A survey operator maps the beds of lakes and rivers that are too shallow or overgrown for a boat. It needs a hexacopter with a bathymetry radar that looks down through fresh water. Its own crews fly the aircraft and pay for the repairs, so a broken arm, blade or leg must be replaceable on its own. It is a professional tool at a middle price: cost matters, but a lost survey day costs more.

The radar group supplies the outline of its two antenna boards, which hang upright, one at the front and one at the rear. Nothing that touches the ground may stay in their view during flight. The operator's other instruments clamp to a pair of rails, which this aircraft must also have. The crew changes packs on the bank without tools and carries the aircraft in a van. Position and heading must survive the failure of one receiver. Flights in rain are not required.

| Target or limit | Value |
|---|---|
| Made per year | 200 |
| Mass ready to fly, with radar and packs | 12 kg |
| Further instruments carried below | 3.5 kg |
| Take-off limit | 15.5 kg |
| Hover at 12 kg | 16 min, 1.8 kW |
| Greatest width, ready to fly | 1.9 m |
| Packed plan, antennas and other loose parts off | 1.1 x 0.7 m |
| Antenna boards | 584 wide, 375 mm high, about 0.6 kg each |
| Distance between antenna boards | at least 0.9 m |
| Ground clearance under antennas | at least 120 mm |
| Ground-contact parts in flight | above the antennas' top edge |
| Instrument rails | 12 mm round, 155 mm between centres |
| Air temperature | -10 to 40 °C |

---

**What the brief loads**

At 15.5 kg each rotor lifts 15.5 x 9.81 / 6 = 25 N. I size the structure for twice that, 50 N. On the ground each of two legs carries 15.5 x 9.81 / 2 = 76 N before any shock. Heights below count from the hub's upper face.

**1. Rotor size comes from the power budget**

I choose 533 mm propellers. At 12 kg each lifts 19.6 N from a 0.223 m² disc. The air passes through the disc at √(19.6 / (2 x 1.225 x 0.223)) = 6.0 m/s, so six rotors need 705 W ideally. The 1.8 kW budget then asks for 39 % overall efficiency. With 381 mm propellers the ideal power rises by 40 %, and the same efficiency gives 2.5 kW. The 1.9 m width would allow about 610 mm, which saves 13 %, but every arm grows by almost 80 mm and mass is already tight. Rotor centres lie 566 mm from the middle and from each other, which leaves 33 mm between discs.

A direct-drive outrunner of 130 rpm/V turns each propeller. I estimate 0.65 N·m at 12 kg and 3,600 rpm. Torque follows thrust, so 15.5 kg needs 0.84 N·m against 0.8 N·m continuous and 1.3 peak. The peak lifts 19.6 x 1.3 / 0.65 = 39 N, about 1.5 times what hovering at 15.5 kg takes. Motor heat and control at that mass are points to test, but only with the stronger motors called for below.

**2. Six packs, as three series pairs**

1.8 kW for 16 min is 480 Wh. Using 80 % of the charge, that asks for 600 Wh; six packs of 22.2 V and 4.5 Ah hold 599 Wh. I allow 66 A at 44.4 V with full payload, or 11 A per arm. At 22.2 V it would be 22 A, above the 21 A that the arm's AWG16 wire takes. The packs fill the gaps between the arms and slide outward on ledges. A thumb lifts each sprung latch.

**3. Arms fold down, not sideways**

An arm that swung level would strike the packs beside it. Each arm therefore folds 90° down about a 6 mm pin, 26 mm below its tube's axis. Thrust presses the sleeve's end against the milled bracket: 50 N x 413 mm = 20.7 N·m, or about 570 N on the bridge 36 mm above the pin. The red lock on top carries only the arm's weight, so it can be moulded. A ball holds it shut when thrust unloads it.

The arm is a 28 x 26 mm carbon tube. At the sleeve's mouth it sees 50 x 373 / 553 mm³ = 34 MPa. It is bonded at both ends, backed by a rivet at the root and a peg at the pod.

**4. Blades that fold without loading a screw**

At 5,400 rpm a blade pulls about 1.13 kN (estimate). A 7.9 mm post, in one piece with the 7075 hub, takes it 3 mm above the root: 1,130 x 3 / 45 mm³ = 75 MPa. The M4 screw clamps only a strap on the post. A disc spring and PTFE washers set the folding friction.

**5. Legs that leave the antennas' view**

Fixed legs would put the skids below the antennas' lower edge for the whole flight. These swing 85°. A servo on the leg's own pivot would lose: the skid stands 135 mm outboard, so standing alone gives 76 x 0.135 = 10.3 N·m against a 3.2 N·m stall.

Instead the servo turns a 16.2 mm crank, and a 58 mm link drives the leg at 24 mm radius. Lifting the leg's weight takes at most about 0.8 x 16.2 / 24 = 0.54 N·m, against 1.1 rated. With the leg down the crank rests 4° past dead centre on a steel pin. The link's 580 N goes into a milled bearer, and a ball holds the crank with the power off. The servo drives by a slot that lies along the link when the leg is down, so landing loads miss it.

**6. Rails carry the radar**

Two 940 mm rails hang under a deck, 1.7 mm clear of the leg drives' bent cheeks; the tolerances of bends and clamps have yet to be added up against that gap. Each end carries one antenna on push-on clips, held by a clamped yoke bar and detent pins. Only the front one has a safety line, yet drag in forward flight can push the rear one off its rails if its pins are forgotten. It needs a line too, which isn't in the model yet. A 0.7 kg antenna assembly, 440 mm beyond the deck's clamps, puts 3.4 x 440 / 88 mm³ = 17 MPa in each rail. The tray for radio, amplifier and other instruments hangs on four rubber dampers. The radar has its own 11.1 V pack, switch and fuse, so it takes nothing from the flight supply.

**7. Flat plates in phenolic laminate**

Hub plates, deck, tray, shelf and yoke bars are 2 or 3 mm phenolic laminate. It insulates and is routed without a tool. Woven carbon would be stiffer for its mass but dearer. As the mass target is missed, this choice stays open: thinner carbon plates must be weighed and costed.

**8. Three receivers on masts**

Three satellite receivers with compasses stand 150 mm above the hub, away from the heavy currents. Pins and ribs key all three masts to one heading; a jig centres each receiver on its peg while it is bonded. The masts fold after a collar is unscrewed.

**Making**

- Glass-filled nylon mouldings: pods, blades, bays, locks, leg rests and tees. With 1,200 pods and 2,400 blades a year, moulds suit them better than printing. Walls are thin and drafted; side cores form the tube's ring and the pack's room.
- ASA mouldings: cover, pucks and antenna clips, which stand in the sun. The cover has the weakest case for a mould, at 200 a year.
- Milled or turned 6061: brackets, motor bases, motor bells and clamps. Root sleeves and leg sockets are sawn from one extruded section, then machined. Propeller hubs and cranks are 7075.
- Laser-cut and bent 5052: the retract bases, with pivot holes reamed after bending.
- Turned, hardened and ground 420 stainless: pins and motor shafts.
- Bought: carbon tubes, motor kits, servos, packs, bearings, bushes, plungers and radio modules.

**Assembly and wiring**

1. Build each motor, screw it to its pod top, bond in the tube, add controller and pod bottom, then bond and rivet the sleeve and pin it to its bracket.
2. Fit spacers, distribution board, arms and bays to the lower plate. Plug in and close with the top plate.
3. Add locks, avionics and masts.
4. Build the retracts, screw them under the side arms, then add legs, springs and skids.
5. Hang the deck, fit the cover, hold up the tray, push the rails through its clamps, then pin on the antennas.
6. Fit the propellers and slide in the packs.

Arm wires run through the hinge with a loop and along the tube. The controllers are all alike; two phase leads are crossed on each clockwise motor. For service, a blade comes off with its strap, and a lower leg with one thumb screw and its spring. An arm is slow to change: the bays block its hinge pin, so the top plate must come off to free its bracket and reach its plugs.

**Check against the brief**

The model below doesn't yet have the changes called for in this list. Stronger motors and the mass to be saved both hold up its release.

- 200 a year: processes chosen for it; cost not costed, so the middle price stays open until parts and moulds are priced.
- 12 kg ready to fly: missed. I estimate 13.6 kg with wiring, to be weighed. At least 1.6 kg must come out before release, plus what stronger motors add.
- 3.5 kg of instruments within 15.5 kg: missed. The tray is meant for 3.5 kg, but its dampers hang in tension and their strength isn't shown; it must be worked out from the supplier's limit. The total would be 17.1 kg. None may be carried until stronger motors are fitted, and then only 1.9 kg less what they add. The full load has to wait for the 12 kg aircraft: 12 + 3.5 = 15.5 kg.
- Take-off at 15.5 kg: missed, since each motor then runs above its continuous torque and lifts at most 1.5 times its share of the weight, where twice is usual. A stronger motor must give over 0.84 N·m continuously and 2 x 0.84 = 1.7 N·m at peak; its winding, its mass and the blades' pull at higher speed have to be worked out, and so do speed controllers and wiring, as each arm would draw about 11 x 2^1.5 = 31 A at peak through wire for 21 A; then heat and control must be tested.
- 16 min at 1.8 kW: missed at the real mass. Power grows to 1.8 x (13.6 / 12)^1.5 = 2.17 kW, and 480 Wh then lasts 13 min. Only at 12 kg does it last 0.48 / 1.8 h = 16 min, so this too hangs on the mass, and on a hover power of 1.8 kW that is still to be measured.
- Width: met, 1,660 mm.
- Packed plan: met, with the antennas and lower legs off. The rails give 940 mm. The folded arms give 2 x (168 + 420 cos 82° + 84 sin 82°) = 620 mm.
- Antenna boards: fitted, 1,040 mm apart; met.
- Ground clearance: met. The skid caps reach 572 mm down and the antennas 430, which leaves 142 mm.
- Ground-contact parts in flight: met. The raised caps' undersides lie 42 mm down, the antennas' top edge 55. The safety line that catches the front antenna is cut off 40 mm below the rail, 147 mm down. A loose tail of 600 mm could hang 107 + 600 = 707 mm down, past the skids at 572, and so touch the ground.
- Rails: met, 12 mm at 155.
- Pack change without tools: met.
- Broken arm, blade or leg replaceable on its own: met, as each comes off as a unit, though a broken arm tube takes its bonded sleeve and pod top with it. But taking off the top plate for an arm may cost a survey day. A hinge pin that draws out past the bays, and arm plugs within reach, have to be designed.
- One receiver failing: three are fitted; the changeover is to be tested.
- -10 to 40 °C: to be tested, motors first.

One more weak spot: the link overhangs the crank's bush, so the crank tilts a little under load. The loose slot drive keeps that tilt off the servo. The link's 580 N is a standing load, though: the landing shock on bush, crank and bearer is still to be calculated, and the bush lengthened, or the crank or bearer strengthened, if they can't take it.

design.py (build123d, millimetres) builds the pieces and their assembly, and ends with product, the parts list, where each made piece names the folder of its shop programs. Its other words: bodies: what moves as one, the first standing still; joins: how the copies of a body hold; joints: a tree, each at 0 in the pose drawn; stops: copies that meet at the end of a range; loops: pins that close a linkage; followers: pushed along until they touch; springs: their two ends; cables: drawn only; order: each copy with the way it comes from, and how far; show: about six seconds of the product at work; yearly: how many are made in a year; spec: the ratings, loads, sizes and flows of such a product; drives: what moves each axis; tools: tool points with their payload; balances: it walks, flies, swims or balances; harnesses: wires and cables with their ends, holds and runs, cut to length. Part 1 of 4:

FILE: design.py
"""Hexacopter with a bathymetry radar: folding arms, retracting legs, two Vivaldi antennas."""

import math

from build123d import *


# Hub. Heights count from the top plate's upper face; x runs out along an arm or a bay.
HUB_Z = 430  # hovering, above the antennas' lower edge; it stands 572 high on its skids
ARMS = range(0, 360, 60)
BAYS = range(30, 360, 60)
FRONT_ARMS = (4, 5)
PLATE_T, DECK_T = 2, 3
HUB_GAP = 52
FLOOR_Z = -PLATE_T - HUB_GAP
BELLY_Z = FLOOR_Z - PLATE_T
LOBE = [(146, -37), (160.5, -29), (160.5, 29), (146, 37)]
CLEAR = {2.2: 2.6, 2.5: 2.9, 2.9: 3.3, 3: 3.4, 4: 4.5}
PILOT = {2.2: 1.8, 2.9: 2.4}
PITCH = {2.5: 0.45, 3: 0.5, 4: 0.7, 8: 1.25}
LEAD_IN = 0.5
SPACER_AT, SPACER_D, SPACER_THREAD = (75, 16), 6, 8
TOP_WINDOWS, BELLY_WINDOWS, CABLE_WINDOW = [(0, -56), (42, 44)], [(0, 74), (0, -74)], (26, 14)  # each takes a grommet
GROMMET_WALL, GROMMET_LIP = 1.5, 1.5
OUTLET, OUTLET_PITCH, OUTLET_AT = (10.2, 5.2, 9), 5, (-63, -48)  # XT30 for 18 V accessories, facing down
OUTLET_NOSE, OUTLET_EARS, OUTLET_SCREWS = (8.8, 4, 6), (22, 5.2, 6.5), [(-8.5, 0), (8.5, 0)]  # the plug's shroud goes over the nose
NUT_HOLE = 4.2
ARM_TIE_X, SERVO_TIE, FEED_TIE, TIE_HALF = 93, (64, 64), (92, 50), 4.5  # each tie passes through two holes
PUCK_TIES = [(66.5, 43.5, 42), (-66.5, 43.5, 138), (20, -83, 90)]

# Hinge bracket, root sleeve and lock
HINGE_X, HINGE_Z = 168, -42
ARM_RISE, ARM_FOLD = 8, 90
BRACKET_X, STOP_X, BRACKET_W, BRACKET_GAP = 139, 161, 40, 24.2
BRACKET_SCREW, BRACKET_THREAD = (148, 16), 8
BRACKET_PIN, BRACKET_PIN_OFF, BRACKET_PIN_SEAT, FORK_LEAD = (2, 6), 6.5, 4.3, 1
BRIDGE_Z, SILL_Z, EAR_R = -9, -50, 8
WAY_R, CUTTER_R = 4.5, 6.5
CHEEK_WINDOW = (150, -28, 14, 26)
TUBE_OFF = 26  # from a hinge to its tube's axis
SLEEVE_D, SLEEVE_END, SLEEVE_SEAT, SLEEVE_WAY = 31, 40, 8, 18
LUG_W, LUG_DROP, LUG_FLAT, LUG_BLEND = 22, 10, 12, 3
GLUE_GAP = 0.1
PIN_D, PIN_PLAY, PIN_FLOAT, PIN_TAIL, PIN_HEAD, CLIP_GROOVE, CLIP_T = 6, 0.04, 0.3, 2.5, (10, 2), 5, 0.7
BUSH_D, BUSH_L, BUSH_FLANGE, FLANGE_T = 8, 6, 12, 1
DOWEL_PRESS = 0.02
CATCH_X, CATCH_Z, CATCH_D, CATCH_L = 165.1, -6, 4, 12  # upright, on the floor of a blind hole
RIVET_X, RIVET_D, RIVET_GRIP = 30, 3, 2.7  # clocks the tube, and so the motor, while the glue sets
LOCK_X, LOCK_TURN, LOCK_UNDER, LOCK_DECK, LOCK_H = 143, 90, 6.5, 10.5, 18
LOCK_DRUM, LOCK_WAIST, LOCK_REACH, LOCK_FAN = 17, 7, 28, 25  # waist and fan are angles
LOCK_CORE = (8, 11.2)  # the drum is cored from below
LOCK_RIB, LOCK_BROW = [(-12, 4), (0, 5.2), (26.5, 4.2)], (4, 2.5)
LOCK_POCKETS, LOCK_POCKET_W = [(-7.8, 5), (9.7, 8.8), (20.2, 9)], 5
LOCK_TOOTH, LOCK_SEAT, LOCK_PIVOT, LOCK_SHOULDER = (24.1, 0.9), 7.6, 4, 10
LOCK_KEY, LOCK_KEY_PLAY = (6.9, 2.4, 30), (0.4, 1.5)  # radius, width and angle of the key under the drum
LOCK_DETENT_R, LOCK_FOOT = 11, (3, 9, 0.1)  # a ball clicks into the groove of this foot when the lock is shut
SMALL_PLUNGER, LARGE_PLUNGER = (4, 9, 2.5, 0.8), (8, 16, 4.5, 1.5)  # thread, length, ball, stroke

# Battery bay and pack
BAY_PLAN = [(92, 47.5), (148, 47.5), (168, 52), (173, 52)]
BAY_ROOM = [(94.5, 44.4), (148, 45), (168, 49.3), (174, 49.4)]
BAY_PART, BAY_ROOF, BAY_CEILING, BAY_FLOOR, BAY_DRAFT = -9.5, -6.3, -8.8, -51.5, 0.6
BAY_CORNER, BAY_BACK_CORNER, BAY_BLEND = 2, 1.2, 4  # inside and outside radii
BAY_LUG, BAY_RIB_X, BAY_SCREW_Y, FOOT_SCREW = (107, 49.6), 132, 39, 10.5
BAY_PEG, BAY_PEG_D = (120, 30), 4
GRILLE_X, GRILLE_PITCH, GRILLE_ROWS, GRILLE_W = 149.2, 5.1, 5, 3.7
CONTACT_PAD, CONTACT_PAD_AT = (9.2, 10), (GRILLE_X + 1.5 * GRILLE_PITCH, 37)
BAY_OPENING, BAY_VENT, BAY_VENT_Z = (100, 23), (72, 22), -37  # the pack rides on a ledge at each side
SOCKET_Z, SOCKET_W, SOCKET_H, SOCKET_BACK, SOCKET_DATA_Y = -17, 26, 8, 87, 10.5
SOCKET_SCREWS, SOCKET_EAR, SOCKET_PLAY, SOCKET_SINK = [(-22, -18), (22, -18)], (9, 6.5), 0.3, 1  # its ears lie behind the bay's wall, which so takes the pack's pull
LATCH_HOOK, LATCH_Y, LATCH_W, LATCH_T, LATCH_RAMP = 163, -36, 10, 3, 5  # the pack's own sprung latch
LATCH_BARB, LATCH_LIFT, LATCH_PLAY, LATCH_BUTTON = 2.9, 3, 0.6, (4, 13, 13)  # a thumb lifts it by the red button
PACK_X, PACK_CAP, PACK_END, PACK_W, PACK_H = 96, 173.5, 197, 88, 42.4
PACK_CAP_W, PACK_CAP_H = 98, 46

# Cover: corners of its right half
COVER_WALL, COVER_SKIRT, COVER_H, COVER_DRAFT, COVER_BLEND = 2, 7, 40, 3, 4
COVER_RIM = [(0, 100), (40, 100), (104, 29), (104, -25), (67, -61), (35, -120), (0, -120)]
COVER_TOP = [(30, 59), (52, 33), (52, -41), (0, -62)]
COVER_NOSE = (28, -112, 25)
COVER_SCREWS = [(95, 0), (-95, 0), (47.5, 82), (-47.5, 82), (0, -80)]
WELL_D, WELL_BOSS, WELL_FLOOR, WELL_COLLAR = 5.2, 9, 2.5, (8.2, 14.5)
VENTS, VENT_PITCH, VENT_Y, VENT_L, VENT_W = 7, 5.5, 79.5, 22, 2.6
COVER_NOTCHES, NOTCH = [(80, 55.6, 42), (-80, 55.6, 138), (20, -120, 90)], (9, 5.5)

# Masts and pucks
MAST_R, MAST_D, MAST_PIVOT, MAST_TOP = 117.5, 6, 12, 158
MAST_FOLD = 80  # onto the rest on its foot, which keeps the puck just clear of the hub
FOOT_PLAN, FOOT_W, FOOT_T, FOOT_SEAT = (-15, 28), 13, 3.5, 1.5
POST_D, POST_H, POST_SLOT, POST_FLOOR, CRADLE_L = 10, 17, 4, 7.95, 4
CRADLE_H, CRADLE_HORN, CRADLE_GAP = 11.95, 16.5, 9
TONGUE_D, TONGUE_Z, KNUCKLE_Z, KNUCKLE_TOP, MAST_FOOT, MAST_PIN = 8, 8, 19, 33, 23, 2
KNUCKLE_NECK, MAST_KEY, MAST_KEY_Z, PUCK_KEY, RECEIVER_PEG = (8.4, 40), (1.5, 8), 36.5, (1.6, 2.5), (20, 2.5)  # pin, rib and peg set the compass's heading
COLLAR_D, COLLAR_H, COLLAR_SKIRT, COLLAR_PITCH, COLLAR_LIFT = 13.5, 15, 7.5, 1, 7.2
PUCK_D, PUCK_BASE, PUCK_CAP, PUCK_WALL, PUCK_SOCKET, PUCK_LEAD = 61, 4, 9, 1.6, 9, 9
PUCK_Z = MAST_TOP - PUCK_CAP
PUCK_HEADING = 180  # all three compasses look to the nose with their y axis, whichever way their masts fold

# Arm and pod. The pod's origin lies where the tube's axis meets the motor's.
ARM_D, ARM_REACH, TUBE_WALL = 28, 413, 1
POD_D, POD_UP, POD_DOWN, POD_WALL, POD_DECK, POD_DRAFT = 77, 16.5, 18, 2.2, 3, 1.5
NECK_D, NECK_L, NECK_RING, NECK_DRAFT, TUBE_END = 32.8, 78, 56, 0.6, 40  # the tube is bonded in a ring that is one piece with the pod's top
NECK_HIGH, NECK_ROWS = 16, [(-NECK_RING - 1, 16), (-48, 17), (-40, 19.5), (-32, 24), (-24, 29.5)]  # the neck flares into the drum: place, half width
TUBE_PEG = (49, 4)
NECK_SCREWS = [(-36.5, -15), (-36.5, 15)]  # sunk in from below
RIM_SCREWS = [(24, -21), (24, 21)]
POD_SEAT, POD_BOSS, POD_PILOT = 6, 6, 8
ESC_D, ESC_Z, ESC_NOTCH, BOARD_T = 68, -2.6, 12, 1.6
ESC_SCREWS = [(26, 0), (-14, 26), (-14, -26)]
ESC_POWER_X, ESC_SIGNAL_X, ESC_LAMP_X = -22.5, -29.5, 31.5
LEAD_Y, LEAD_PITCH, LEAD_SLOT = 24, 6, (18, 6)
LENS_X, LENS_D, LENS_H, LENS_FLANGE, LENS_WALL, LENS_DOME = 35.5, 12, 7, (14.5, 1), 1.5, 4  # on the seam, at the outer rim
POD_VENTS, POD_VENT = 7, (5, 2.4, 34)

# Motor, from the underside of its base
MOTOR_D, MOTOR_H, BASE_D, BASE_T, BASE_HUB, STATOR_Z, STATOR_H = 67, 26, 65, 3, 38, 7, 10
STATOR_D, STATOR_BORE, TEETH, MAGNETS, AIR_GAP = 60, 24, 24, 28, 0.3
RING_Z, RING_H, RING_BORE = 4.5, 14.5, 64.6
BEARING_D, BEARING_W, BEARING_RING, BEARING_TOP, BASE_WAY = 19, 6, 10.2, 19.5, 16
BEARING_SEAT, BEARING_BALL, BEARING_PITCH = BEARING_D - 0.01, 3.5, 13.3
MOTOR_CIRCLE, PROP_CIRCLE = 30, 16  # four M4 below, four M3 above
BASE_WINDOWS, BELL_WINDOWS, BELL_WINDOW_R, BELL_WINDOW_D = 4, 6, 21, 15
BELL_UNDER, BELL_RIM, BELL_CROWN, BELL_SPIGOT, BELL_NOSE, BELL_BREAK = 20.7, 22.8, 44, 1.5, 9, 0.8
SHAFT_D, SHAFT_HEAD, SHAFT_TAIL = 6, (8, 2), 2.2
SHAFT_SHIM = (10, SHAFT_D + 0.05, 0.5)  # keeps the clip on the inner ring alone
PRELOAD_OD, PRELOAD_ID, PRELOAD_T, PRELOAD_HIGH, SLIDING_SEAT = 18.6, 15.3, 0.25, 1, BEARING_D + 0.01  # a wave washer lifts the upper outer ring with 25 N

# Propeller, 21 x 7 inch
PROP_D, PROP_PITCH, BLADE_PIVOT = 533, 178, 20
BLADE_EYE, BLADE_T, BLADE_EDGE, BLADE_ROOT = 20, 4.4, 0.8, 11
BLADE_POST, POST_ROOT = 7.9, 0.2  # a post of the hub takes the blade's pull; the screw only clamps the strap on it
BLADE_WASHER = (17, 8.4, 0.8)  # PTFE, under and over each eye
BLADE_SPRING, BLADE_SPRING_H = (16, 8.2, 0.4), 0.6  # a disc spring DIN 2093 C 16 under the strap, 0.9 high when free, presses the washers on the eye
# along the blade from its pivot: place, chord, thickness, share of the full twist
BLADE_ROWS = [(BLADE_ROOT, 20, 4.4, 0), (24, 23, 4.4, 0.3), (40, 33, 4.3, 0.75), (58, 44, 4.1, 0.97), (80, 49, 3.8, 1), (105, 47, 3.4, 1), (130, 43, 3.1, 1),
              (155, 39, 2.8, 1), (180, 34, 2.4, 1), (202, 29, 2.1, 1), (220, 24, 1.8, 1), (235, 19, 1.5, 1), (PROP_D / 2 - BLADE_PIVOT, 11, 1.2, 1)]
BLADE_FOLD = 104
BLADE_SHARES = (0, 0.06, 0.16, 0.3, 0.5, 0.75, 1)
PROP_HUB_T, PROP_HUB_D, STRAP_T, STRAP_W, STRAP_WAIST, WASHER_T = 5, 24, 2, 14, 8, 0.8
BLADE_STACK = BLADE_T + 2 * BLADE_WASHER[2]
BLADE_POST_H = BLADE_STACK + BLADE_SPRING_H
BLADE_Z = MOTOR_H + PROP_HUB_T + BLADE_STACK / 2
STRAP_Z = MOTOR_H + PROP_HUB_T + BLADE_POST_H

# Legs and retracts
LEG_X, LEG_Z, LEG_RISE, LEG_SWING, LEG_L = 104, -123, 9, 85, 453
LEG_D, SKID_D, SKID_L, CAP_D, CAP_L, CAP_END, CAP_NECK = 24, 20, 582, 31, 32, 5, 6
CAP_BORE = 19.4
LEG_SLEEVE_END, LEG_SLEEVE_BORE, LEG_SLIT = 150, LEG_D + 0.2, (1.5, 40)
KEY_PIN, LEG_KEY_X, TEE_KEY_X = (3, 30), 15, -19  # cross pins keep the skid fore and aft; the leg's notches pull off the upper one
LEG_CLAMP_X, SPRING_RING_X = 143, 242
REST_X, REST_W, REST_L, REST_WALL, REST_BAND = 173, 20, 40, 3.2, (-135, 95)  # its band is open toward the spring's side
REST_HOOK = [(-4, REST_WALL / 2 - REST_L), (10.5, REST_WALL / 2 - REST_L), (18, -50), (18, -76), (20, -85)]  # over the spring ring's lug, and round the leg
RETRACT_X, RETRACT_HALF, RETRACT_T, RETRACT_BEND = (66, 160), 38.5, 3, 3
TIE_WINDOW = (12, 20)  # room in the web for the tie of the arm's cable
CHEEK_PLAN = [(66, -64), (98, -133), (111, -133), (172, -97), (172, -70), (166, -63)]
CHEEK_OPENING, ACCESS_D = [(81, -73), (103, -117), (163, -92), (163, -85), (148, -73)], 7  # a driver reaches the crank's screws through these
PIVOT_D, PIVOT_GROOVE, LEG_BUSH_D, LEG_BUSH_L, LEG_BUSH_FLANGE = 8, 6, 10, 10, 15
LEG_PIN_R, LINK_L, LINK_W, LINK_T, LINK_Y = 24, 58, 16, 5, 16
LINK_PIN_HEAD = (12, 2)
LINK_ROOM = LINK_T + 2 * PIN_FLOAT
LINK_GRIP = LINK_ROOM + LINK_Y + LUG_W / 2 + PIN_FLOAT
CRANK_L = LEG_PIN_R * math.sin(math.radians(LEG_SWING / 2))
CRANK_UP = 90 + LEG_RISE - LEG_SWING / 2  # both dead centres lie on this line
CRANK_TURN, CRANK_WEB, CRANK_HUB, CRANK_ARM, CRANK_TAIL, TAIL_ANGLE, TAIL_W = 184, 6.5, 24, 15, 20, 85, 6  # it stops past centre, so a landing can't turn it
TAIL_RAMP, TAIL_RAMP_FROM, TAIL_DETENT = 1, 16, (18, 4.05)  # a ball behind the tail holds it on its post with the power off
JOURNAL_D, JOURNAL_SEAT, CRANK_PLAY, CRANK_THREAD = 20, 23, 0.06, 7  # the bearer takes the link's force, the servo only turns the crank
JOURNAL_L = RETRACT_HALF + RETRACT_T - LINK_Y - LINK_ROOM - CRANK_WEB
CRANK_T = JOURNAL_L + CRANK_WEB
BEARER_PLAN = [(-9, 1), (-5, -9), (7, -9), (67, 26.5), (67, 49), (52, 59.5), (29, 59.5), (6.5, 47)]  # from the leg's pivot
BEARER_T, BEARER_SLOT = 10, ((20, 17), 30, 18, 40)
HORN_D, HORN_Z, HORN_SCREWS, SERVO_SPACER = 20, 17.5, [(-7, 0), (7, 0)], 15
HORN_GAP, HORN_SLOT = 0.5, (6, 3)  # the heads of the horn's screws drive the crank by a slot, which lies along the link when the leg is down
KEEPER_D, KEEPER_L, KEEPER_THREAD, KEEPER_HEAD, KEEPER_PLAY = 4, 10, 7, (7, 3), 1  # a shoulder screw in the servo's spline keeps the crank and lets it float
SERVO, SERVO_MID, SERVO_EARS, SERVO_HOLES, SERVO_UP = (40.4, 20, 36.7), -10.1, (54.5, 2.5), (49.5, 10), 10  # standard servo
SPLINE_FLOOR = 9.5  # the end of the M3 thread in its spline
SPRING_POST, SPRING_Y, SPRING_D, SPRING_WIRE, SPRING_LUG, SPRING_POST_L = (140, -67.5), -10, 9, 1, 20, 34
HOOK_GROOVE, LEG_FLAT = (1.5, 1), LEG_PIN_R + 6
LEG_FLOAT = 0.35  # at each side of the leg, for the scatter of the bent cheeks
LEG_SPACER, LEG_SPACER_L = (12, PIVOT_D + 0.1), RETRACT_HALF - LUG_W / 2 - FLANGE_T - LEG_FLOAT
TEE_L, TEE_D, TEE_SOCKET, TEE_SOCKET_D, TEE_SEAT, TEE_PLAY, TEE_DRAFT = 70, 27, 46, 30, 12, 0.05, 0.6
TEE_SCREWS, TEE_NECK_SCREW, TEE_LUG, TEE_SLIT = (-24, 24), -40, (11, 9, 19.5), 2

# Split rings: a pinch screw crosses the slit
RING_WALL, RING_SLIT, RING_JAWS, RING_JAW_L, RING_BLEND, RING_PLAY = 2.5, 2, 12, 8, 3.5, 0.1
CLAMP_T, CLAMP_FOOT, RING_T = 10, 18, 10

# Deck, rails and radar
RAIL_D, RAIL_X, RAIL_END = 12, 77.5, 470  # 12 mm payload rails, 155 apart
DECK_DROP, HANGER_Y = 30, 80
DECK_Z = BELLY_Z - DECK_DROP
RAIL_Z = DECK_Z - DECK_T - CLAMP_FOOT
DECK_PLAN = [(59, 0), (59, 70), (112, 70), (112, 100), (94, 100), (86, 92), (0, 92)]
DECK_WINDOWS, DECK_WINDOW = [(0, 66), (0, -66)], (60, 24)
AERIAL_AT, AERIAL_D, AERIAL_L, SMA_D = (103, 92.5), 9, 100, 6.35  # midway between two clamps' pinch screws
DAMPER_Y, DAMPER_D, DAMPER_H, DAMPER_STUD, TRAY_POST, TRAY_POST_D = 105, 15, 15, 10, 72, 8
TRAY_Z = RAIL_Z - CLAMP_FOOT - DAMPER_H - TRAY_POST
TRAY_PLAN = [(-60, -128), (66, -128), (90, -116), (128, -48), (128, -16), (104, 20), (104, 66), (86, 118), (-88, 118), (-88, -36), (-112, -56), (-112, -102), (-90, -118)]
LINE_HOLE, PACK_STRAP_Y, PACK_STRAP, STRAP_SLOT = (-103, -100), -20, (20, 1.2), (5, 26)
TRAY_WINDOWS = [((18, 80), (-68, 50)), ((76, 24), (42, 2)), ((90, 36), (14, 62))]  # size and middle
COIL_TIES, COIL_D, SUPPLY_TIES = [(111, -58), (115, -46), (119, -34)], 58, [(-36, -30), (40, -20)]
SHELF_PLAN, SHELF_POST = [(-68, -108), (-4, -108), (2, -92), (2, -22), (-6, -6), (-68, -6)], 40  # an upper tier, over the radar's pack
SHELF_POSTS = [(x, y) for x in (-61, -13) for y in (-101, -13)]
SHELF_Z = TRAY_Z + SHELF_POST + PLATE_T
FILTER_D, FILTER_L, FILTER_NUT, FILTER_AT, FILTER_CLIP_X = 10, 56, (8, 3), (-34, -80), 17
P_CLIP_W, P_CLIP_T, P_CLIP_BEND, P_CLIP_HOLE, P_CLIP_END, P_CLIP_SHUT = 10, 1.2, 1, (13, 4.4), 18, 2.6
AMPLIFIER_FINS, AMPLIFIER_FIN, AMPLIFIER_HOLES, AMPLIFIER_THREAD = 7, (1.5, 8), (38, 26), 7
FRONT_END, FRONT_END_AT, FRONT_END_HOLES, RADAR_SKEW = (62, 78), (37, -77), (54, 70), -12
FRONT_END_JACK, STANDOFF_H = (14, 21), 5
POWER_BOARD_D, POWER_BOARD_HOLES = 128, [(-41, -41), (41, -41), (41, 41), (-41, 41)]
BUS_VOLTS, BUS_AMPS, PACK_PLUG_R, ARM_PLUG_R, THROTTLE_PLUG_R = 44.4, 66, 43, 49, 58
COMMAND_PLUG, FEED_PLUG, MONITOR_PLUG, SERVO_PLUGS = (0, -26), (22, 14), (-2, 24), [(14, 27), (-16, -29)]
YOKE_Y, YOKE, YOKE_SCREW = 456, (200, 26), 13
PANEL_Y, PANEL_TOP, PANEL_W, PANEL_H, PANEL_EAR = 520, -55, 560, 375, (12, 45)
SLOTS, SLOT_TOP, SLOT_PITCH, SLOT_W, SLOT_SPANS = 8, 67, 23.6, 8, [(-258, -179), (113, 261)]
PANEL_SCREW_PITCH, PANEL_SCREW_ROWS = 12.5, (27, 62)
FEED_X, FEED_H, FEED_D, ANTENNA_OFF = -163, 34, 9, 30
CLIP_W, CLIP_PAD, CLIP_WALL, CLIP_UP, CLIP_DOWN, CLIP_GAP = 37, 8.5, 2.6, 45, 16, 0.2
CLIP_DRAFT, CLIP_BLOCK, CLIP_BOSS, INSERT_HOLE = 0.6, (-18, YOKE[1] / 2), 6, (4, 6.5)  # the block is cored from below, the pad from the panel's side
ANTENNA_PIN_D, ANTENNA_PIN_Y, ANTENNA_PIN_GRIP, ANTENNA_PIN_OUT = 4, 7, 38, 45  # through each clip and its rail

# Cased units: size, and the middle of the underside
CONTROLLER, CONTROLLER_AT = (42, 64, 20), (0, 0, 0)
INERTIAL, INERTIAL_X, INERTIAL_Y = (26.5, 34, 20), 44, -18
POWER_UNIT, POWER_UNIT_AT = (51, 34, 13.5), (0, 52, 0)
LINK_UNIT, LINK_UNIT_AT = (68, 48, 21), (0, 0, DECK_Z)
COMPUTER, COMPUTER_AT = (108, 84, 28), (0, -12, COVER_H)
RADIO, RADIO_AT = (133, 68, 32), (14, 62, TRAY_Z)
RADAR_PACK, RADAR_PACK_AT = (35, 105, 30), (-57, -78, TRAY_Z)  # it lies crosswise, and slides out to the left
REGULATOR, REGULATOR_AT = (28, 64, 28), (87, -66, TRAY_Z)
AMPLIFIER, AMPLIFIER_AT = (50, 38, 12), (-30, -39, SHELF_Z)

# Their sockets: kind, the way the face looks, place along it, height
MOUTHS = {"JST GH 4": (6.6, 4.6, 3.2), "JST GH 10": (14.2, 4.6, 3.2), "USB-A": (12.5, 5.1, 12), "USB-B": (8.5, 7.8, 9), "USB-C": (8.4, 2.6, 6.5), "XT30": (10.6, 5.6, 6),
          "JST XH 2": (7.6, 6, 5), "JST XH 3": (10.1, 6, 5)}
JACK_L = 8
CONTROLLER_PORTS = {"command": ("JST GH 10", 270, -10, 10), "link": ("JST GH 4", 270, 12, 7), "puck": ("JST GH 4", 270, 4, 14), "right": ("JST GH 4", 0, 14, 7),
                    "left": ("JST GH 4", 180, -14, 7), "power": ("JST GH 4", 180, -25, 14), "packs": ("JST GH 4", 0, 25, 14)}
POWER_UNIT_PORTS, SERVO_PORT = {"bus": ("JST XH 2", 0, -8, 7)}, (-24, SERVO[1] / 2, -20)
INERTIAL_PORTS = {"right": ("JST GH 4", 90, -6, 7), "left": ("JST GH 4", 90, 6, 7)}
LINK_PORTS = {"data": ("JST GH 4", 270, 8, 10), "right": ("SMA", 90, -22, 10), "left": ("SMA", 90, 22, 10)}
COMPUTER_PORTS = {"data": ("USB-A", 90, 28, 15), "power": ("USB-C", 90, 11, 15), **{f"spare {x}": ("USB-A", 270, x, 15) for x in (-26, -6, 16)}}
RADIO_PORTS = {"send": ("SMA", 270, 12, 16), "receive": ("SMA", 270, 30, 16), "reference in": ("SMA", 270, 44, 16), "reference out": ("SMA", 270, 58, 16), "data": ("USB-B", 180, 0, 16)}
AMPLIFIER_PORTS = {"in": ("SMA", 180, -10, 6), "out": ("SMA", 180, 7, 6), "supply": ("JST XH 2", 0, 8, 6)}
REGULATOR_PORTS = {"battery": ("XT30", 90, 0, 8)}

UP = (Align.CENTER, Align.CENTER, Align.MIN)
DOWN = (Align.CENTER, Align.CENTER, Align.MAX)


def turned(point, angle):
    c, s = math.cos(math.radians(angle)), math.sin(math.radians(angle))
    return point[0] * c - point[1] * s, point[0] * s + point[1] * c


def step_from(point, length, angle):
    dx, dy = turned((length, 0), angle)
    return point[0] + dx, point[1] + dy


def pair(point):
    return [(point[0], -point[1]), point]


def around(points, angles):
    return [turned(p, a) for a in angles for p in points]


def both_sides(half):
    """The closed outline of which half is the +y side, counter-clockwise."""
    return [(x, -y) for x, y in half] + half[::-1]


def tie_holes(x, y, along):
    return [step_from((x, y), TIE_HALF, along + a) for a in (90, -90)]


def lean(height, draft):
    return abs(height) * math.tan(math.radians(draft))


SPACERS = around(pair(SPACER_AT), ARMS)
DECK_SPACERS, PLAIN_SPACERS = (2, 5, 8, 11), (3, 4, 9, 10)
DECK_POSTS = [SPACERS[i] for i in DECK_SPACERS]
BRACKET_SCREWS = around(pair(BRACKET_SCREW), ARMS)
BRACKET_PINS = [p for s in (-1, 1) for p in pair((BRACKET_SCREW[0] + s * BRACKET_PIN_OFF, BRACKET_SCREW[1]))]
LOCK_DETENT = (LOCK_X + LOCK_DETENT_R, 0)
OUTLET_HOLES = [(OUTLET_AT[0] + x, OUTLET_AT[1] + y) for x, y in OUTLET_SCREWS]
CATCH = Rot(0, ARM_RISE, 0) * Pos(CATCH_X - HINGE_X, 0, CATCH_Z - HINGE_Z)
MASTS = [(*turned((MAST_R, 0), 60), -30), (*turned((MAST_R, 0), 120), 210), (0, -BAY_RIB_X, 180)]
FOOT_SCREWS = [step_from((x, y), s, a) for x, y, a in MASTS for s in (-FOOT_SCREW, FOOT_SCREW)]
SOCKET_SEAT = BAY_PLAN[0][0] + lean(SOCKET_SCREWS[0][1] + SOCKET_EAR[0] / 2 - BAY_PART, BAY_DRAFT)
BAY_HOLES = pair(BAY_LUG) + pair((BAY_RIB_X, BAY_SCREW_Y))
BAY_SCREWS = [p for p in around(BAY_HOLES, BAYS) if all(math.dist(p, q) > 1 for q in FOOT_SCREWS)]
HANGERS = [(x, y) for x in (RAIL_X, -RAIL_X) for y in (-HANGER_Y, HANGER_Y)]
DAMPERS = [(x, y) for x in (RAIL_X, -RAIL_X) for y in (-DAMPER_Y, DAMPER_Y)]
AERIALS = [(s * AERIAL_AT[0], AERIAL_AT[1]) for s in (1, -1)]
FRONT_END_SCREWS = [(i * FRONT_END_HOLES[0] / 2, j * FRONT_END_HOLES[1] / 2) for i in (-1, 1) for j in (-1, 1)]
FRONT_END_POSTS = [(FRONT_END_AT[0] + x, FRONT_END_AT[1] + y) for x, y in around(FRONT_END_SCREWS, [RADAR_SKEW])]
AMPLIFIER_SCREWS = [(i * AMPLIFIER_HOLES[0] / 2, j * AMPLIFIER_HOLES[1] / 2) for i in (-1, 1) for j in (-1, 1)]
AMPLIFIER_FEET = [(AMPLIFIER_AT[0] + x, AMPLIFIER_AT[1] + y) for x, y in AMPLIFIER_SCREWS]
FILTER_CLIPS = [(FILTER_AT[0] + s * FILTER_CLIP_X, FILTER_AT[1]) for s in (-1, 1)]
FILTER_SCREWS = [(x, y + P_CLIP_HOLE[0]) for x, y in FILTER_CLIPS]
STRAP_SLOTS = [(RADAR_PACK_AT[0] - PACK_STRAP_Y, RADAR_PACK_AT[1] + s * (RADAR_PACK[0] + STRAP_SLOT[0]) / 2) for s in (-1, 1)]
YOKE_SCREWS = [(s * RAIL_X + d, 0) for s in (-1, 1) for d in (-YOKE_SCREW, YOKE_SCREW)]
PANEL_SCREWS = [(s * (RAIL_X + d), -row) for s in (-1, 1) for d in (0, PANEL_SCREW_PITCH) for row in PANEL_SCREW_ROWS]
CLIP_SCREWS = [(i * PANEL_SCREW_PITCH, PANEL_TOP - row - RAIL_Z) for i in (-1, 0, 1) for row in PANEL_SCREW_ROWS]
CLIP_FACE = Plane((0, YOKE_Y - PANEL_Y, 0), (-1, 0, 0), (0, 1, 0))
NECK_END = Plane((0.2 - NECK_RING, 0, 0), z_dir=(1, 0, lean(1, COVER_DRAFT)))  # the pod's bottom ends here, behind the top's ring
MOTOR_SCREWS = around([(MOTOR_CIRCLE / 2, 0)], range(45, 360, 90))
PROP_SCREWS = around([(PROP_CIRCLE / 2, 0)], range(45, 360, 90))
ESC_WIRES = [(i * LEAD_PITCH, -LEAD_Y) for i in (-1, 0, 1)] + pair((ESC_POWER_X, LEAD_PITCH / 2))
BLADE_PIVOTS = [(BLADE_PIVOT, 0), (-BLADE_PIVOT, 0)]
RETRACT_SCREWS = pair(SPACER_AT) + pair(BRACKET_SCREW)
LEG_PIN = step_from((LEG_X, LEG_Z), LEG_PIN_R, LEG_RISE)
CRANK_AT = step_from(LEG_PIN, LINK_L - CRANK_L, CRANK_UP)
CRANK_STOP = step_from(CRANK_AT, CRANK_TAIL, CRANK_UP - CRANK_TURN - TAIL_ANGLE - 2 * math.degrees(math.asin((TAIL_W + PIN_D + 0.14) / 4 / CRANK_TAIL)))
CRANK_DETENT = tuple(c + d for c, d in zip(CRANK_AT, turned(TAIL_DETENT, CRANK_UP - CRANK_TURN - TAIL_ANGLE)))
CRANK_PIN = step_from(CRANK_AT, CRANK_L, CRANK_UP)
SERVO_SCREWS = [(SERVO_MID + i * SERVO_HOLES[0] / 2, j * SERVO_HOLES[1] / 2) for i in (-1, 1) for j in (-1, 1)]
CHEEK_SCREWS = [(CRANK_AT[0] + x, CRANK_AT[1] + z) for x, z in SERVO_SCREWS]
BEARER_SEAT, BEARER_STOP, BEARER_DETENT, *BEARER_SCREWS = [(x - LEG_X, z - LEG_Z) for x, z in (CRANK_AT, CRANK_STOP, CRANK_DETENT, *CHEEK_SCREWS)]
CHEEK_Y = RETRACT_HALF + RETRACT_T
SPRING_EYE = step_from(step_from((LEG_X, LEG_Z), SPRING_RING_X, LEG_RISE), TUBE_OFF + SPRING_LUG, LEG_RISE + 90)
SPRING_ANGLE = math.degrees(math.atan2(SPRING_EYE[1] - SPRING_POST[1], SPRING_EYE[0] - SPRING_POST[0]))
SPRING_L = math.dist(SPRING_POST, SPRING_EYE) - SPACER_D / 2 - 1.5


# ---------------------------------------------------------------- shared features

def spun(profile):
    """A solid of revolution about z from its (radius, z) corners."""
    with BuildPart(mode=Mode.PRIVATE) as body:
        with BuildSketch(Plane.XZ):
            Polygon(*profile, align=None)
        revolve(axis=Axis.Z)
    return body.part


def pegs(points, d, start, end, plane=Plane.XY, draft=0):
    """Round bosses, or the holes to take away, from start to end along the plane's normal; draft narrows them toward the end."""
    peg = spun([(0, start), (d / 2, start), (d / 2 - lean(end - start, draft), end), (0, end)])
    return [plane.location * Pos(x, y) * peg for x, y in points]


def tube(d, bore, length):
    return spun([(bore / 2, 0), (d / 2, 0), (d / 2, length), (bore / 2, length)])


def lead_in(d, z, side, plane=Plane.XY):
    """The chamfer to take from the mouth of a bore; side is the way that the mouth looks."""
    return plane.location * spun([(0, z), (d / 2 + LEAD_IN, z), (d / 2 - LEAD_IN, z - 2 * side * LEAD_IN), (0, z - 2 * side * LEAD_IN)])


def outline(corners, radius=0):
    if sum(a[0] * b[1] - a[1] * b[0] for a, b in zip(corners, corners[1:] + corners[:1])) < 0:
        corners = corners[::-1]
    with BuildSketch(mode=Mode.PRIVATE) as shape:
        Polygon(*corners, align=None)
        if radius:
            fillet(shape.vertices(), radius)
    return shape.sketch


def oblong(x0, x1, y0, y1, radius=0):
    return outline([(x0, y0), (x1, y0), (x1, y1), (x0, y1)], radius)


def centred(size, radius=0, at=(0, 0)):
    return oblong(at[0] - size[0] / 2, at[0] + size[0] / 2, at[1] - size[1] / 2, at[1] + size[1] / 2, radius)


def plate(shape, thickness, holes, windows=()):
    """A flat piece on z = 0; holes: diameter and places."""
    with BuildPart(mode=Mode.PRIVATE) as flat:
        with BuildSketch():
            add(shape)
            for window in windows:
                add(window, mode=Mode.SUBTRACT)
            for d, places in holes:
                with Locations(*places):
                    Circle(d / 2, mode=Mode.SUBTRACT)
        extrude(amount=thickness)
    return flat.part


def tapped_post(d, length, thread, depth):
    with BuildPart() as post:
        Cylinder(d / 2, length, align=UP)
        chamfer(post.edges().filter_by(GeomType.CIRCLE), 0.3)
        add(pegs([(0, 0)], thread, 0, depth) + pegs([(0, 0)], thread, length - depth, length), mode=Mode.SUBTRACT)
    return post.part


def clip_pin(d, head, grip, tail, groove_d=CLIP_GROOVE):
    """A headed pin along -z from under its head, grooved for a DIN 6799 clip, with a centre hole."""
    r, g, end, groove = d / 2, groove_d / 2, -grip - tail, -grip - CLIP_T - 0.05
    return spun([(0, head[1]), (head[0] / 2 - 0.4, head[1]), (head[0] / 2, head[1] - 0.4), (head[0] / 2, 0), (r, 0), (r, -grip), (g, -grip), (g, groove),
                 (r, groove), (r, end + 0.4), (r - 0.4, end), (0.92, end), (0, end + 1.6)])


# ---------------------------------------------------------------- hub

def cable_windows(places):
    with BuildSketch(mode=Mode.PRIVATE) as windows:
        with Locations(*places):
            SlotOverall(*CABLE_WINDOW)
    return windows.sketch


def lock_key(turn=0, wider=0, shorter=0):
    """The key under a lock's drum; with a turn, the track that it runs in."""
    radius, width, angle = LOCK_KEY
    with BuildSketch(mode=Mode.PRIVATE) as key:
        with BuildLine(mode=Mode.PRIVATE):
            path = CenterArc((0, 0), radius, 180 - angle / 2 + shorter, angle + turn - 2 * shorter)
        SlotArc(path, width + wider)
    return key.sketch


def make_top_plate():
    track = lock_key(LOCK_TURN, *LOCK_KEY_PLAY)
    with BuildSketch() as tracks:
        with PolarLocations(LOCK_X, len(ARMS)):
            add(track)
    ties = [hole for place in PUCK_TIES for hole in tie_holes(*place)]
    holes = [(CLEAR[3], SPACERS + BRACKET_SCREWS + ties), (CLEAR[2.2], BAY_SCREWS + FOOT_SCREWS), (LOCK_PIVOT + 0.1, around([(LOCK_X, 0)], ARMS)), (NUT_HOLE, COVER_SCREWS),
             (CLEAR[4], around([LOCK_DETENT], ARMS)), (BRACKET_PIN[0] + 0.2, around(BRACKET_PINS, ARMS))]
    return plate(outline(around(LOBE, ARMS), 4), PLATE_T, holes, [tracks.sketch, cable_windows(TOP_WINDOWS)])


def make_lower_plate():
    ties = around(tie_holes(ARM_TIE_X, 0, 0), ARMS) + around(tie_holes(*SERVO_TIE, 0), (0, 180))
    holes = [(CLEAR[3], SPACERS + BRACKET_SCREWS + POWER_BOARD_HOLES + ties), (BAY_PEG_D + 0.4, around(pair(BAY_PEG), BAYS)), (CLEAR[2.2], OUTLET_HOLES)]
    return plate(outline(around(LOBE, ARMS), 4), PLATE_T, holes, [cable_windows(BELLY_WINDOWS), centred([size + 0.4 for size in OUTLET], 1.5, OUTLET_AT)])


def make_deck():
    quarter = DECK_PLAN[1:-1]
    half = quarter + [(-x, y) for x, y in quarter[::-1]]
    holes = [(CLEAR[3], DECK_POSTS), (CLEAR[4], HANGERS), (6.5, AERIALS)]
    return plate(outline(half + [(-x, -y) for x, y in half], 5), DECK_T, holes, [centred(DECK_WINDOW, 6, p) for p in DECK_WINDOWS])


def make_hub_spacer():
    return tapped_post(SPACER_D, HUB_GAP, 3, SPACER_THREAD)


def bracket_side():
    """The hinge bracket seen along its pin."""
    with BuildSketch(mode=Mode.PRIVATE) as side:
        with BuildLine():
            chin = step_from((HINGE_X, HINGE_Z), EAR_R, -65)
            Polyline((HINGE_X, HINGE_Z + EAR_R), (STOP_X, HINGE_Z + EAR_R), (STOP_X, -PLATE_T), (BRACKET_X, -PLATE_T), (BRACKET_X, FLOOR_Z), (STOP_X, FLOOR_Z), chin)
            ThreePointArc(chin, (HINGE_X + EAR_R, HINGE_Z), (HINGE_X, HINGE_Z + EAR_R))
        make_face()
        fillet(side.vertices().sort_by_distance((STOP_X, HINGE_Z + EAR_R, 0))[0], CUTTER_R)
        with Locations(CHEEK_WINDOW[:2]):
            SlotOverall(CHEEK_WINDOW[3], CHEEK_WINDOW[2], rotation=90, mode=Mode.SUBTRACT)
    return side.sketch


def make_hinge_bracket():
    with BuildPart() as bracket:
        extrude(Plane.XZ * bracket_side(), BRACKET_W / 2, both=True)
        extrude(Plane.YZ.offset(STOP_X) * oblong(-BRACKET_GAP / 2, BRACKET_GAP / 2, FLOOR_Z, 0), 2 * EAR_R, mode=Mode.SUBTRACT)
        extrude(Plane.YZ.offset(BRACKET_X) * oblong(-BRACKET_GAP / 2, BRACKET_GAP / 2, SILL_Z, BRIDGE_Z, WAY_R), STOP_X - BRACKET_X, mode=Mode.SUBTRACT)  # cable way
        add(pegs([(HINGE_X, HINGE_Z)], PIN_D, -BRACKET_W, BRACKET_W, Plane.XZ), mode=Mode.SUBTRACT)
        add(pegs(pair(BRACKET_SCREW), 3, -PLATE_T - BRACKET_THREAD, 0) + pegs(pair(BRACKET_SCREW), 3, FLOOR_Z, FLOOR_Z + BRACKET_THREAD), mode=Mode.SUBTRACT)
        add(pegs([(LOCK_X, 0)], 3, BRIDGE_Z, 0) + pegs(BRACKET_PINS, BRACKET_PIN[0], -PLATE_T - BRACKET_PIN_SEAT, 0), mode=Mode.SUBTRACT)
        add(pegs([LOCK_DETENT], SMALL_PLUNGER[0], BRIDGE_Z, 0) + pegs([LOCK_DETENT], CLEAR[4], FLOOR_Z, SILL_Z), mode=Mode.SUBTRACT)  # the plunger is set through the sill
        tip, half = HINGE_X + EAR_R, BRACKET_GAP / 2
        extrude(outline(both_sides([(tip - FORK_LEAD, half), (tip, half + FORK_LEAD)])), FLOOR_Z, mode=Mode.SUBTRACT)
    return bracket.part


def lock_plan():
    """Round behind the pivot, waisted, and fanned out over the sleeve."""
    hips, corners = pair(turned((0, LOCK_DRUM / 2), -LOCK_WAIST)), pair(turned((LOCK_REACH, 0), LOCK_FAN))
    with BuildSketch(mode=Mode.PRIVATE) as plan:
        with BuildLine():
            ThreePointArc(hips[1], (-LOCK_DRUM / 2, 0), hips[0])
            for hip, corner, tangent in zip(hips, corners, pair(turned((1, 0), -LOCK_WAIST))):
                TangentArc(hip, corner, tangent=tangent)
            ThreePointArc(corners[0], (LOCK_REACH, 0), corners[1])
        make_face()
        fillet(plan.vertices().group_by(Axis.X)[-1], 1.5)
    return plan.sketch


def make_arm_lock():
    (inner, tip), (thick, reach, sole), (*_, ball, stroke) = LOCK_TOOTH, LOCK_FOOT, SMALL_PLUNGER
    apex, nose = stroke + ball / 2 * (math.sqrt(2) - 1), LOCK_RIB[-1][0]
    rib, hub, ring = outline(both_sides(LOCK_RIB), 1.5), LOCK_CORE[0] / 2, LOCK_CORE[1] / 2
    with BuildPart() as lock:
        # the tooth swings behind the sleeve's catch pin and holds the arm up at its stop
        extrude(Plane((0, 0, LOCK_UNDER), (1, 0, 0), (0, 0, -1)) * lock_plan(), LOCK_UNDER - tip, taper=2)
        add(pegs([(0, 0)], 2 * inner + 0.04, tip, LOCK_UNDER, draft=0.6), mode=Mode.SUBTRACT)
        with BuildSketch(Plane.XZ.rotated((0, 0, 3))):  # a flat on its leading end draws the pin in
            Polygon((inner - 4, LOCK_UNDER), (inner - 4, tip), (inner - 0.2, tip), (inner - 0.26, LOCK_UNDER), align=None)
        extrude(amount=LOCK_DRUM, mode=Mode.SUBTRACT)
        extrude(Plane.XY.offset(LOCK_UNDER) * lock_plan(), LOCK_DECK - LOCK_UNDER, taper=2)
        extrude(Plane.XY.offset(LOCK_UNDER) * rib, LOCK_H - LOCK_UNDER, taper=1)
        extrude(Plane.XZ * outline([(nose - LOCK_BROW[0], LOCK_H), (nose, LOCK_H - LOCK_BROW[1]), (nose, LOCK_H)]), LOCK_DRUM, both=True, mode=Mode.SUBTRACT)
        add(pegs([(0, 0)], LOCK_DRUM - 0.3, LOCK_UNDER, 0, draft=1))
        extrude(Plane.XY.offset(sole) * oblong(ring, LOCK_DETENT_R + thick / 2, -reach / 2, reach / 2), LOCK_UNDER - sole, taper=-1)
        with BuildSketch(Plane.YZ.offset(LOCK_DETENT_R)):  # a right-angled V groove for the ball, and a ramp at each end
            add(outline([(-apex, 0), (apex, 0), (0, apex)]))
            add([outline([(s * (reach / 2 - 2), 0), (s * (reach / 2 + 1), 0), (s * (reach / 2 + 1), 1.5)]) for s in (-1, 1)])
        extrude(amount=thick - 1, both=True, mode=Mode.SUBTRACT)
        add(spun([(hub, 0), (ring, 0), (ring - 0.1, LOCK_UNDER - 1), (hub + 0.1, LOCK_UNDER - 1)]), mode=Mode.SUBTRACT)
        extrude(oblong(hub + 0.4, LOCK_DETENT_R - thick / 2, -reach / 4, reach / 4, 0.5), LOCK_UNDER - 1, taper=1, mode=Mode.SUBTRACT)
        extrude(lock_key(), PLATE_T - 0.4, dir=(0, 0, -1))
        for x, length in LOCK_POCKETS:
            extrude(Plane.XY.offset(LOCK_DECK - 1.5) * centred((length, LOCK_POCKET_W), 1, (x, 0)), LOCK_H - LOCK_UNDER, taper=-1, mode=Mode.SUBTRACT)
        add(pegs([(0, 0)], 7.7, LOCK_H, LOCK_SEAT, draft=0.6) + pegs([(0, 0)], LOCK_PIVOT + 0.1, 0, LOCK_SEAT), mode=Mode.SUBTRACT)
    return lock.part

def bay_room():
    """What the side core of a bay's mould forms: the pack's room, the socket's window and screw holes, and the vent."""
    with BuildPart(mode=Mode.PRIVATE) as room:
        for x, half in BAY_ROOM:
            grow = lean(x - BAY_ROOM[0][0], BAY_DRAFT)
            with BuildSketch(Plane.YZ.offset(x)):
                add(oblong(-half, half, BAY_FLOOR - grow, BAY_CEILING + grow, BAY_CORNER))
        loft(ruled=True)
        fillet(room.faces().sort_by(Axis.X)[0].edges(), BAY_BACK_CORNER)
        extrude(Plane.YZ.offset(BAY_ROOM[0][0]) * centred((SOCKET_W + SOCKET_PLAY, SOCKET_H + SOCKET_PLAY), 1, (0, SOCKET_Z)), -3)
        for d, depth in ((CLEAR[2.5], 3), (WELL_D, SOCKET_SINK)):
            add(pegs(SOCKET_SCREWS, d, BAY_ROOM[0][0] - depth, BAY_ROOM[0][0], Plane.YZ))
        extrude(Plane.YZ.offset(BAY_ROOM[0][0]) * centred(BAY_VENT, 4, (0, BAY_VENT_Z)), -3)
    return room.part


def bay_skin():
    with BuildPart(mode=Mode.PRIVATE) as skin:
        extrude(Plane.XY.offset(BAY_PART) * outline(both_sides(BAY_PLAN)), -BAY_PART, taper=1)
        extrude(Plane((0, 0, BAY_PART), (1, 0, 0), (0, 0, -1)) * outline(both_sides(BAY_PLAN)), BAY_PART - FLOOR_Z, taper=BAY_DRAFT)
        fillet(skin.edges().group_by(Axis.Z)[0].sort_by(Axis.X)[:-1], BAY_BLEND)
    return skin.part


def make_battery_bay():
    holes = BAY_HOLES + pair((BAY_RIB_X, FOOT_SCREW))
    edge = [(x + 0.8, abs(y)) for x, y in around(LOBE[:1:-1], [-30])]
    with BuildPart() as bay:
        add(bay_skin())
        add(pegs(pair(BAY_LUG), 6.4, BAY_PART, 0, draft=1) + pegs(pair(BAY_PEG), BAY_PEG_D, FLOOR_Z, FLOOR_Z - 1.8, draft=3))
        extrude(outline(both_sides([(80, edge[1][1]), edge[1], edge[0]])), -PLATE_T, mode=Mode.SUBTRACT)  # the top plate's seat
        with BuildSketch(Plane.XY.offset(BAY_ROOF), mode=Mode.PRIVATE) as pockets:
            for row in range(GRILLE_ROWS):  # ribbed roof
                x, reach = GRILLE_X + row * GRILLE_PITCH, (40.5, 46, 47.5, 48.7, 49.8)[row]
                for y0, y1 in ((14.5, 27), (28.5, reach), (-27, -14.5), (-reach, -28.5)):
                    add(oblong(x - GRILLE_W / 2, x + GRILLE_W / 2, y0, y1))
            add(oblong(GRILLE_X - GRILLE_W / 2, x - GRILLE_PITCH + GRILLE_W / 2, -13, 13))  # number field
            add(oblong(x - GRILLE_W / 2, x + GRILLE_W / 2, -13, 13))
            for x0, x1 in ((94.5, 112), (113.6, BAY_RIB_X - 0.8), (BAY_RIB_X + 0.8, 144.5)):  # under the top plate
                for y0, y1 in ((-45, -23), (-21.4, -0.8), (0.8, 21.4), (23, 45)):
                    add(oblong(x0, x1, y0, y1))
            with Locations(*holes[2:]):
                Rectangle(5.4, 5.4, mode=Mode.SUBTRACT)
        extrude(pockets.sketch, -BAY_ROOF, taper=-1, mode=Mode.SUBTRACT)
        extrude(Plane.XY.offset(BAY_ROOF + 1.5) * centred(CONTACT_PAD, 1, CONTACT_PAD_AT), -BAY_ROOF, taper=-1, mode=Mode.SUBTRACT)
        extrude(Plane.XY.offset(BAY_ROOF) * centred(CONTACT_PAD, 1, CONTACT_PAD_AT), 1.5)  # a square pad among the ribs, lower so that it doesn't sink
        add(bay_room(), mode=Mode.SUBTRACT)
        add(pegs(holes, PILOT[2.2], BAY_PART, 0), mode=Mode.SUBTRACT)
        with BuildSketch(Plane.XY.offset(FLOOR_Z)):  # the open floor, and the latch's window
            add(oblong(BAY_OPENING[0], PACK_END, -BAY_OPENING[1], BAY_OPENING[1], 5))
            add(centred((LATCH_RAMP + 2 * LATCH_PLAY, LATCH_W + 3), at=(LATCH_HOOK - LATCH_RAMP / 2, LATCH_Y)))
        extrude(amount=3, mode=Mode.SUBTRACT)
    return bay.part


def cover_body(inset=0, low=0):
    """The faceted body and its nose, with every facet moved in by inset."""
    rim = [Vector(x, y, COVER_SKIRT) for x, y in COVER_RIM]
    top = [Vector(x, y, COVER_H) for x, y in COVER_TOP]
    nose, heart = Vector(COVER_NOSE), Vector(0, 0, 10)

    def facet(a, b, c):
        normal = (b - a).cross(c - a).normalized()
        return a, normal if normal.dot(a - heart) > 0 else -normal

    def skirt(i):
        a, normal = facet(rim[i], rim[i + 1], rim[i] + Vector(0, 0, 1))
        return a, normal + Vector(0, 0, lean(1, COVER_DRAFT))

    shared = [facet(*top[:3]), facet(top[2], top[3], nose), facet(rim[5], rim[6], nose), facet(rim[0], rim[1], top[0]), facet(rim[1], rim[2], top[1]),
              facet(rim[2], rim[3], top[1]), skirt(0), skirt(1), skirt(2), skirt(5)]
    with BuildPart(mode=Mode.PRIVATE) as whole:
        for i in (3, 4):
            with BuildPart():
                with Locations((0, 0, low)):
                    Box(300, 300, 2 * COVER_H, align=UP)
                for a, n in [*shared, facet(rim[i], rim[i + 1], top[2]), skirt(i)]:
                    for s in (1, -1) if abs(n.X) > 0.01 else (1,):
                        split(bisect_by=Plane((s * a.X, a.Y, a.Z), z_dir=(s * n.X, n.Y, n.Z)).offset(-inset), keep=Keep.BOTTOM)
    return whole.part


def cover_notch(x, y, angle):
    """A puck's lead passes under the rim here."""
    with BuildPart(mode=Mode.PRIVATE) as notch:
        with BuildSketch(Plane((x, y, 0), (*turned((0, 1), angle), 0), (*turned((1, 0), angle), 0))):
            Trapezoid(*NOTCH, 80, align=(Align.CENTER, Align.MIN))
        extrude(amount=4, both=True)
    return notch.part


def make_cover():
    with BuildPart() as room:
        add(cover_body(COVER_BLEND, -1))
        offset(amount=COVER_BLEND - COVER_WALL)  # rounds every inside corner
        add(pegs(COVER_SCREWS, WELL_BOSS, 0, COVER_H, draft=-1), mode=Mode.SUBTRACT)
        add(pegs([step_from(p, 3, notch[2]) for p, notch in zip(COVER_SCREWS[2:4], COVER_NOTCHES)], WELL_BOSS - 1, 0, COVER_H, draft=-1), mode=Mode.SUBTRACT)  # webs to the wall
    with BuildPart() as cover:
        add(cover_body())
        fillet(cover.edges().filter_by(lambda e: e.center().Z > 1), COVER_BLEND)
        add(room.part, mode=Mode.SUBTRACT)
        add(pegs(COVER_SCREWS[:4], WELL_COLLAR[0], COVER_SKIRT, WELL_COLLAR[1], draft=1))
        add(pegs(COVER_SCREWS, WELL_D, WELL_FLOOR, COVER_H, draft=-1) + pegs(COVER_SCREWS, CLEAR[2.5], 0, WELL_FLOOR), mode=Mode.SUBTRACT)
        with BuildSketch(Plane.XY.offset(COVER_SKIRT)):
            with Locations((0, VENT_Y)):
                with GridLocations(VENT_PITCH, 0, VENTS, 1):
                    SlotOverall(VENT_L, VENT_W - 0.5, rotation=90)
        extrude(amount=COVER_H - COVER_SKIRT, taper=-1, mode=Mode.SUBTRACT)
        add([cover_notch(*notch) for notch in COVER_NOTCHES], mode=Mode.SUBTRACT)
    return cover.part


# ---------------------------------------------------------------- masts

def make_mast_foot():
    with BuildPart() as foot:
        extrude(oblong(*FOOT_PLAN, -FOOT_W / 2, FOOT_W / 2), FOOT_T)
        fillet(foot.edges().filter_by(Axis.Z).group_by(Axis.X)[0], 4.5)
        Cylinder(FOOT_W / 2 - 0.2, MAST_PIVOT, align=UP)
        Cylinder(POST_D / 2, POST_H, align=UP)
        extrude(oblong(FOOT_PLAN[1] - CRADLE_L, FOOT_PLAN[1], -FOOT_W / 2, FOOT_W / 2), CRADLE_HORN)  # the folded mast's forked rest
        extrude(Plane.XY.offset(CRADLE_H) * oblong(FOOT_PLAN[1] - CRADLE_L, FOOT_PLAN[1], -CRADLE_GAP / 2, CRADLE_GAP / 2), POST_H, mode=Mode.SUBTRACT)
        with Locations((0, 0, POST_FLOOR)):
            Box(FOOT_W, POST_SLOT, POST_H, align=UP, mode=Mode.SUBTRACT)
        screws = [(-FOOT_SCREW, 0), (FOOT_SCREW, 0)]
        add(pegs(screws, CLEAR[2.2], 0, FOOT_SEAT) + pegs(screws, 5, FOOT_SEAT, FOOT_T), mode=Mode.SUBTRACT)
        add(pegs([(0, MAST_PIVOT)], MAST_PIN - DOWEL_PRESS, -FOOT_W, FOOT_W, Plane.XZ), mode=Mode.SUBTRACT)
    return foot.part


def make_mast_knuckle():
    r, bore, neck = POST_D / 2, (MAST_D + GLUE_GAP) / 2, TONGUE_D / 2
    with BuildPart() as knuckle:
        add(spun([(0, TONGUE_Z), (neck, TONGUE_Z), (neck, KNUCKLE_Z), (r - 0.6, KNUCKLE_Z), (r, KNUCKLE_Z + 0.6), (r, KNUCKLE_TOP - 0.6), (r - 0.6, KNUCKLE_TOP),
                  (KNUCKLE_NECK[0] / 2, KNUCKLE_TOP), (KNUCKLE_NECK[0] / 2, KNUCKLE_NECK[1]), (bore, KNUCKLE_NECK[1]), (bore, MAST_FOOT), (0, MAST_FOOT)]))
        for s in (1, -1):
            extrude(oblong(-r, r, s * (POST_SLOT - 0.1) / 2, s * r), KNUCKLE_Z, mode=Mode.SUBTRACT)
        with BuildSketch(Plane.XZ):  # the round toe lets it fold, the square heel stops it upright
            add(oblong(0, r, TONGUE_Z, MAST_PIVOT))
            with Locations((0, MAST_PIVOT)):
                Circle(neck - 0.1, mode=Mode.SUBTRACT)
        extrude(amount=r, both=True, mode=Mode.SUBTRACT)
        add(pegs([(0, MAST_PIVOT)], MAST_PIN + 0.1, -r, r, Plane.XZ) + pegs([(0, MAST_KEY_Z)], MAST_KEY[0], -r, r, Plane.XZ), mode=Mode.SUBTRACT)
    return knuckle.part


def make_mast_collar():
    r, skirt, thread = COLLAR_D / 2, POST_D / 2 + 0.1, POST_D / 2
    return spun([(skirt, 0), (r - 0.3, 0), (r, 0.3), (r, COLLAR_H - 0.6), (r - 0.6, COLLAR_H), (thread, COLLAR_H), (thread, COLLAR_SKIRT), (skirt, COLLAR_SKIRT)])


def make_puck_base():
    r, floor, bore, foot = PUCK_D / 2, 2 - PUCK_BASE, (MAST_D + GLUE_GAP) / 2, -PUCK_BASE - PUCK_SOCKET
    lip = r - PUCK_WALL - 0.1
    with BuildPart() as base:
        add(spun([(0, -PUCK_BASE), (bore, -PUCK_BASE), (bore + 0.08, foot), (4.8, foot), (5.2, -PUCK_BASE), (r - 1.5, -PUCK_BASE), (r - 0.1, floor - 0.5), (r, 0), (lip, 0),
                  (lip - 0.1, 1.5), (lip - 1.2, 1.5), (lip - 1.4, floor), (0, floor)]))
        add(pegs([(-PUCK_LEAD, 0)], 4.4, -PUCK_BASE, 0), mode=Mode.SUBTRACT)
        extrude(Plane.XY.offset(-PUCK_BASE) * centred((PUCK_KEY[0], MAST_D + 1)), -PUCK_KEY[1])
        add(pegs([(RECEIVER_PEG[0], 0)], RECEIVER_PEG[1] - 0.1, floor, floor + 2.4, draft=1))
    return base.part


def puck_dome(inset):
    r, h = PUCK_D / 2 - inset, PUCK_CAP - inset
    with BuildPart(mode=Mode.PRIVATE) as dome:
        with BuildSketch(Plane.XZ) as half:
            with BuildLine():
                Polyline((0, h), (0, 0), (r, 0), (r - 0.4, h - 2.5))
                TangentArc((0, h), (r - 0.4, h - 2.5), tangent=(1, 0))
            make_face()
            fillet(half.vertices().sort_by_distance((r, h, 0))[0], 3.2 - inset)
        revolve(axis=Axis.Z)
    return dome.part


def make_puck_cap():
    with BuildPart() as cap:
        add(puck_dome(0))
        add(puck_dome(PUCK_WALL), mode=Mode.SUBTRACT)
    return cap.part


# ---------------------------------------------------------------- arms

def sleeve_section():
    """The extruded section of root sleeves and leg sockets: a barrel on a lug."""
    with BuildSketch(mode=Mode.PRIVATE) as section:
        add(oblong(-LUG_W / 2, LUG_W / 2, -LUG_DROP, TUBE_OFF))
        with Locations((0, TUBE_OFF)):
            Circle(SLEEVE_D / 2)
        fillet(section.vertices().filter_by(lambda v: 0 < v.Y < TUBE_OFF - 1), LUG_BLEND)
        with Locations((0, TUBE_OFF)):
            Circle(SLEEVE_WAY / 2, mode=Mode.SUBTRACT)
    return section.sketch
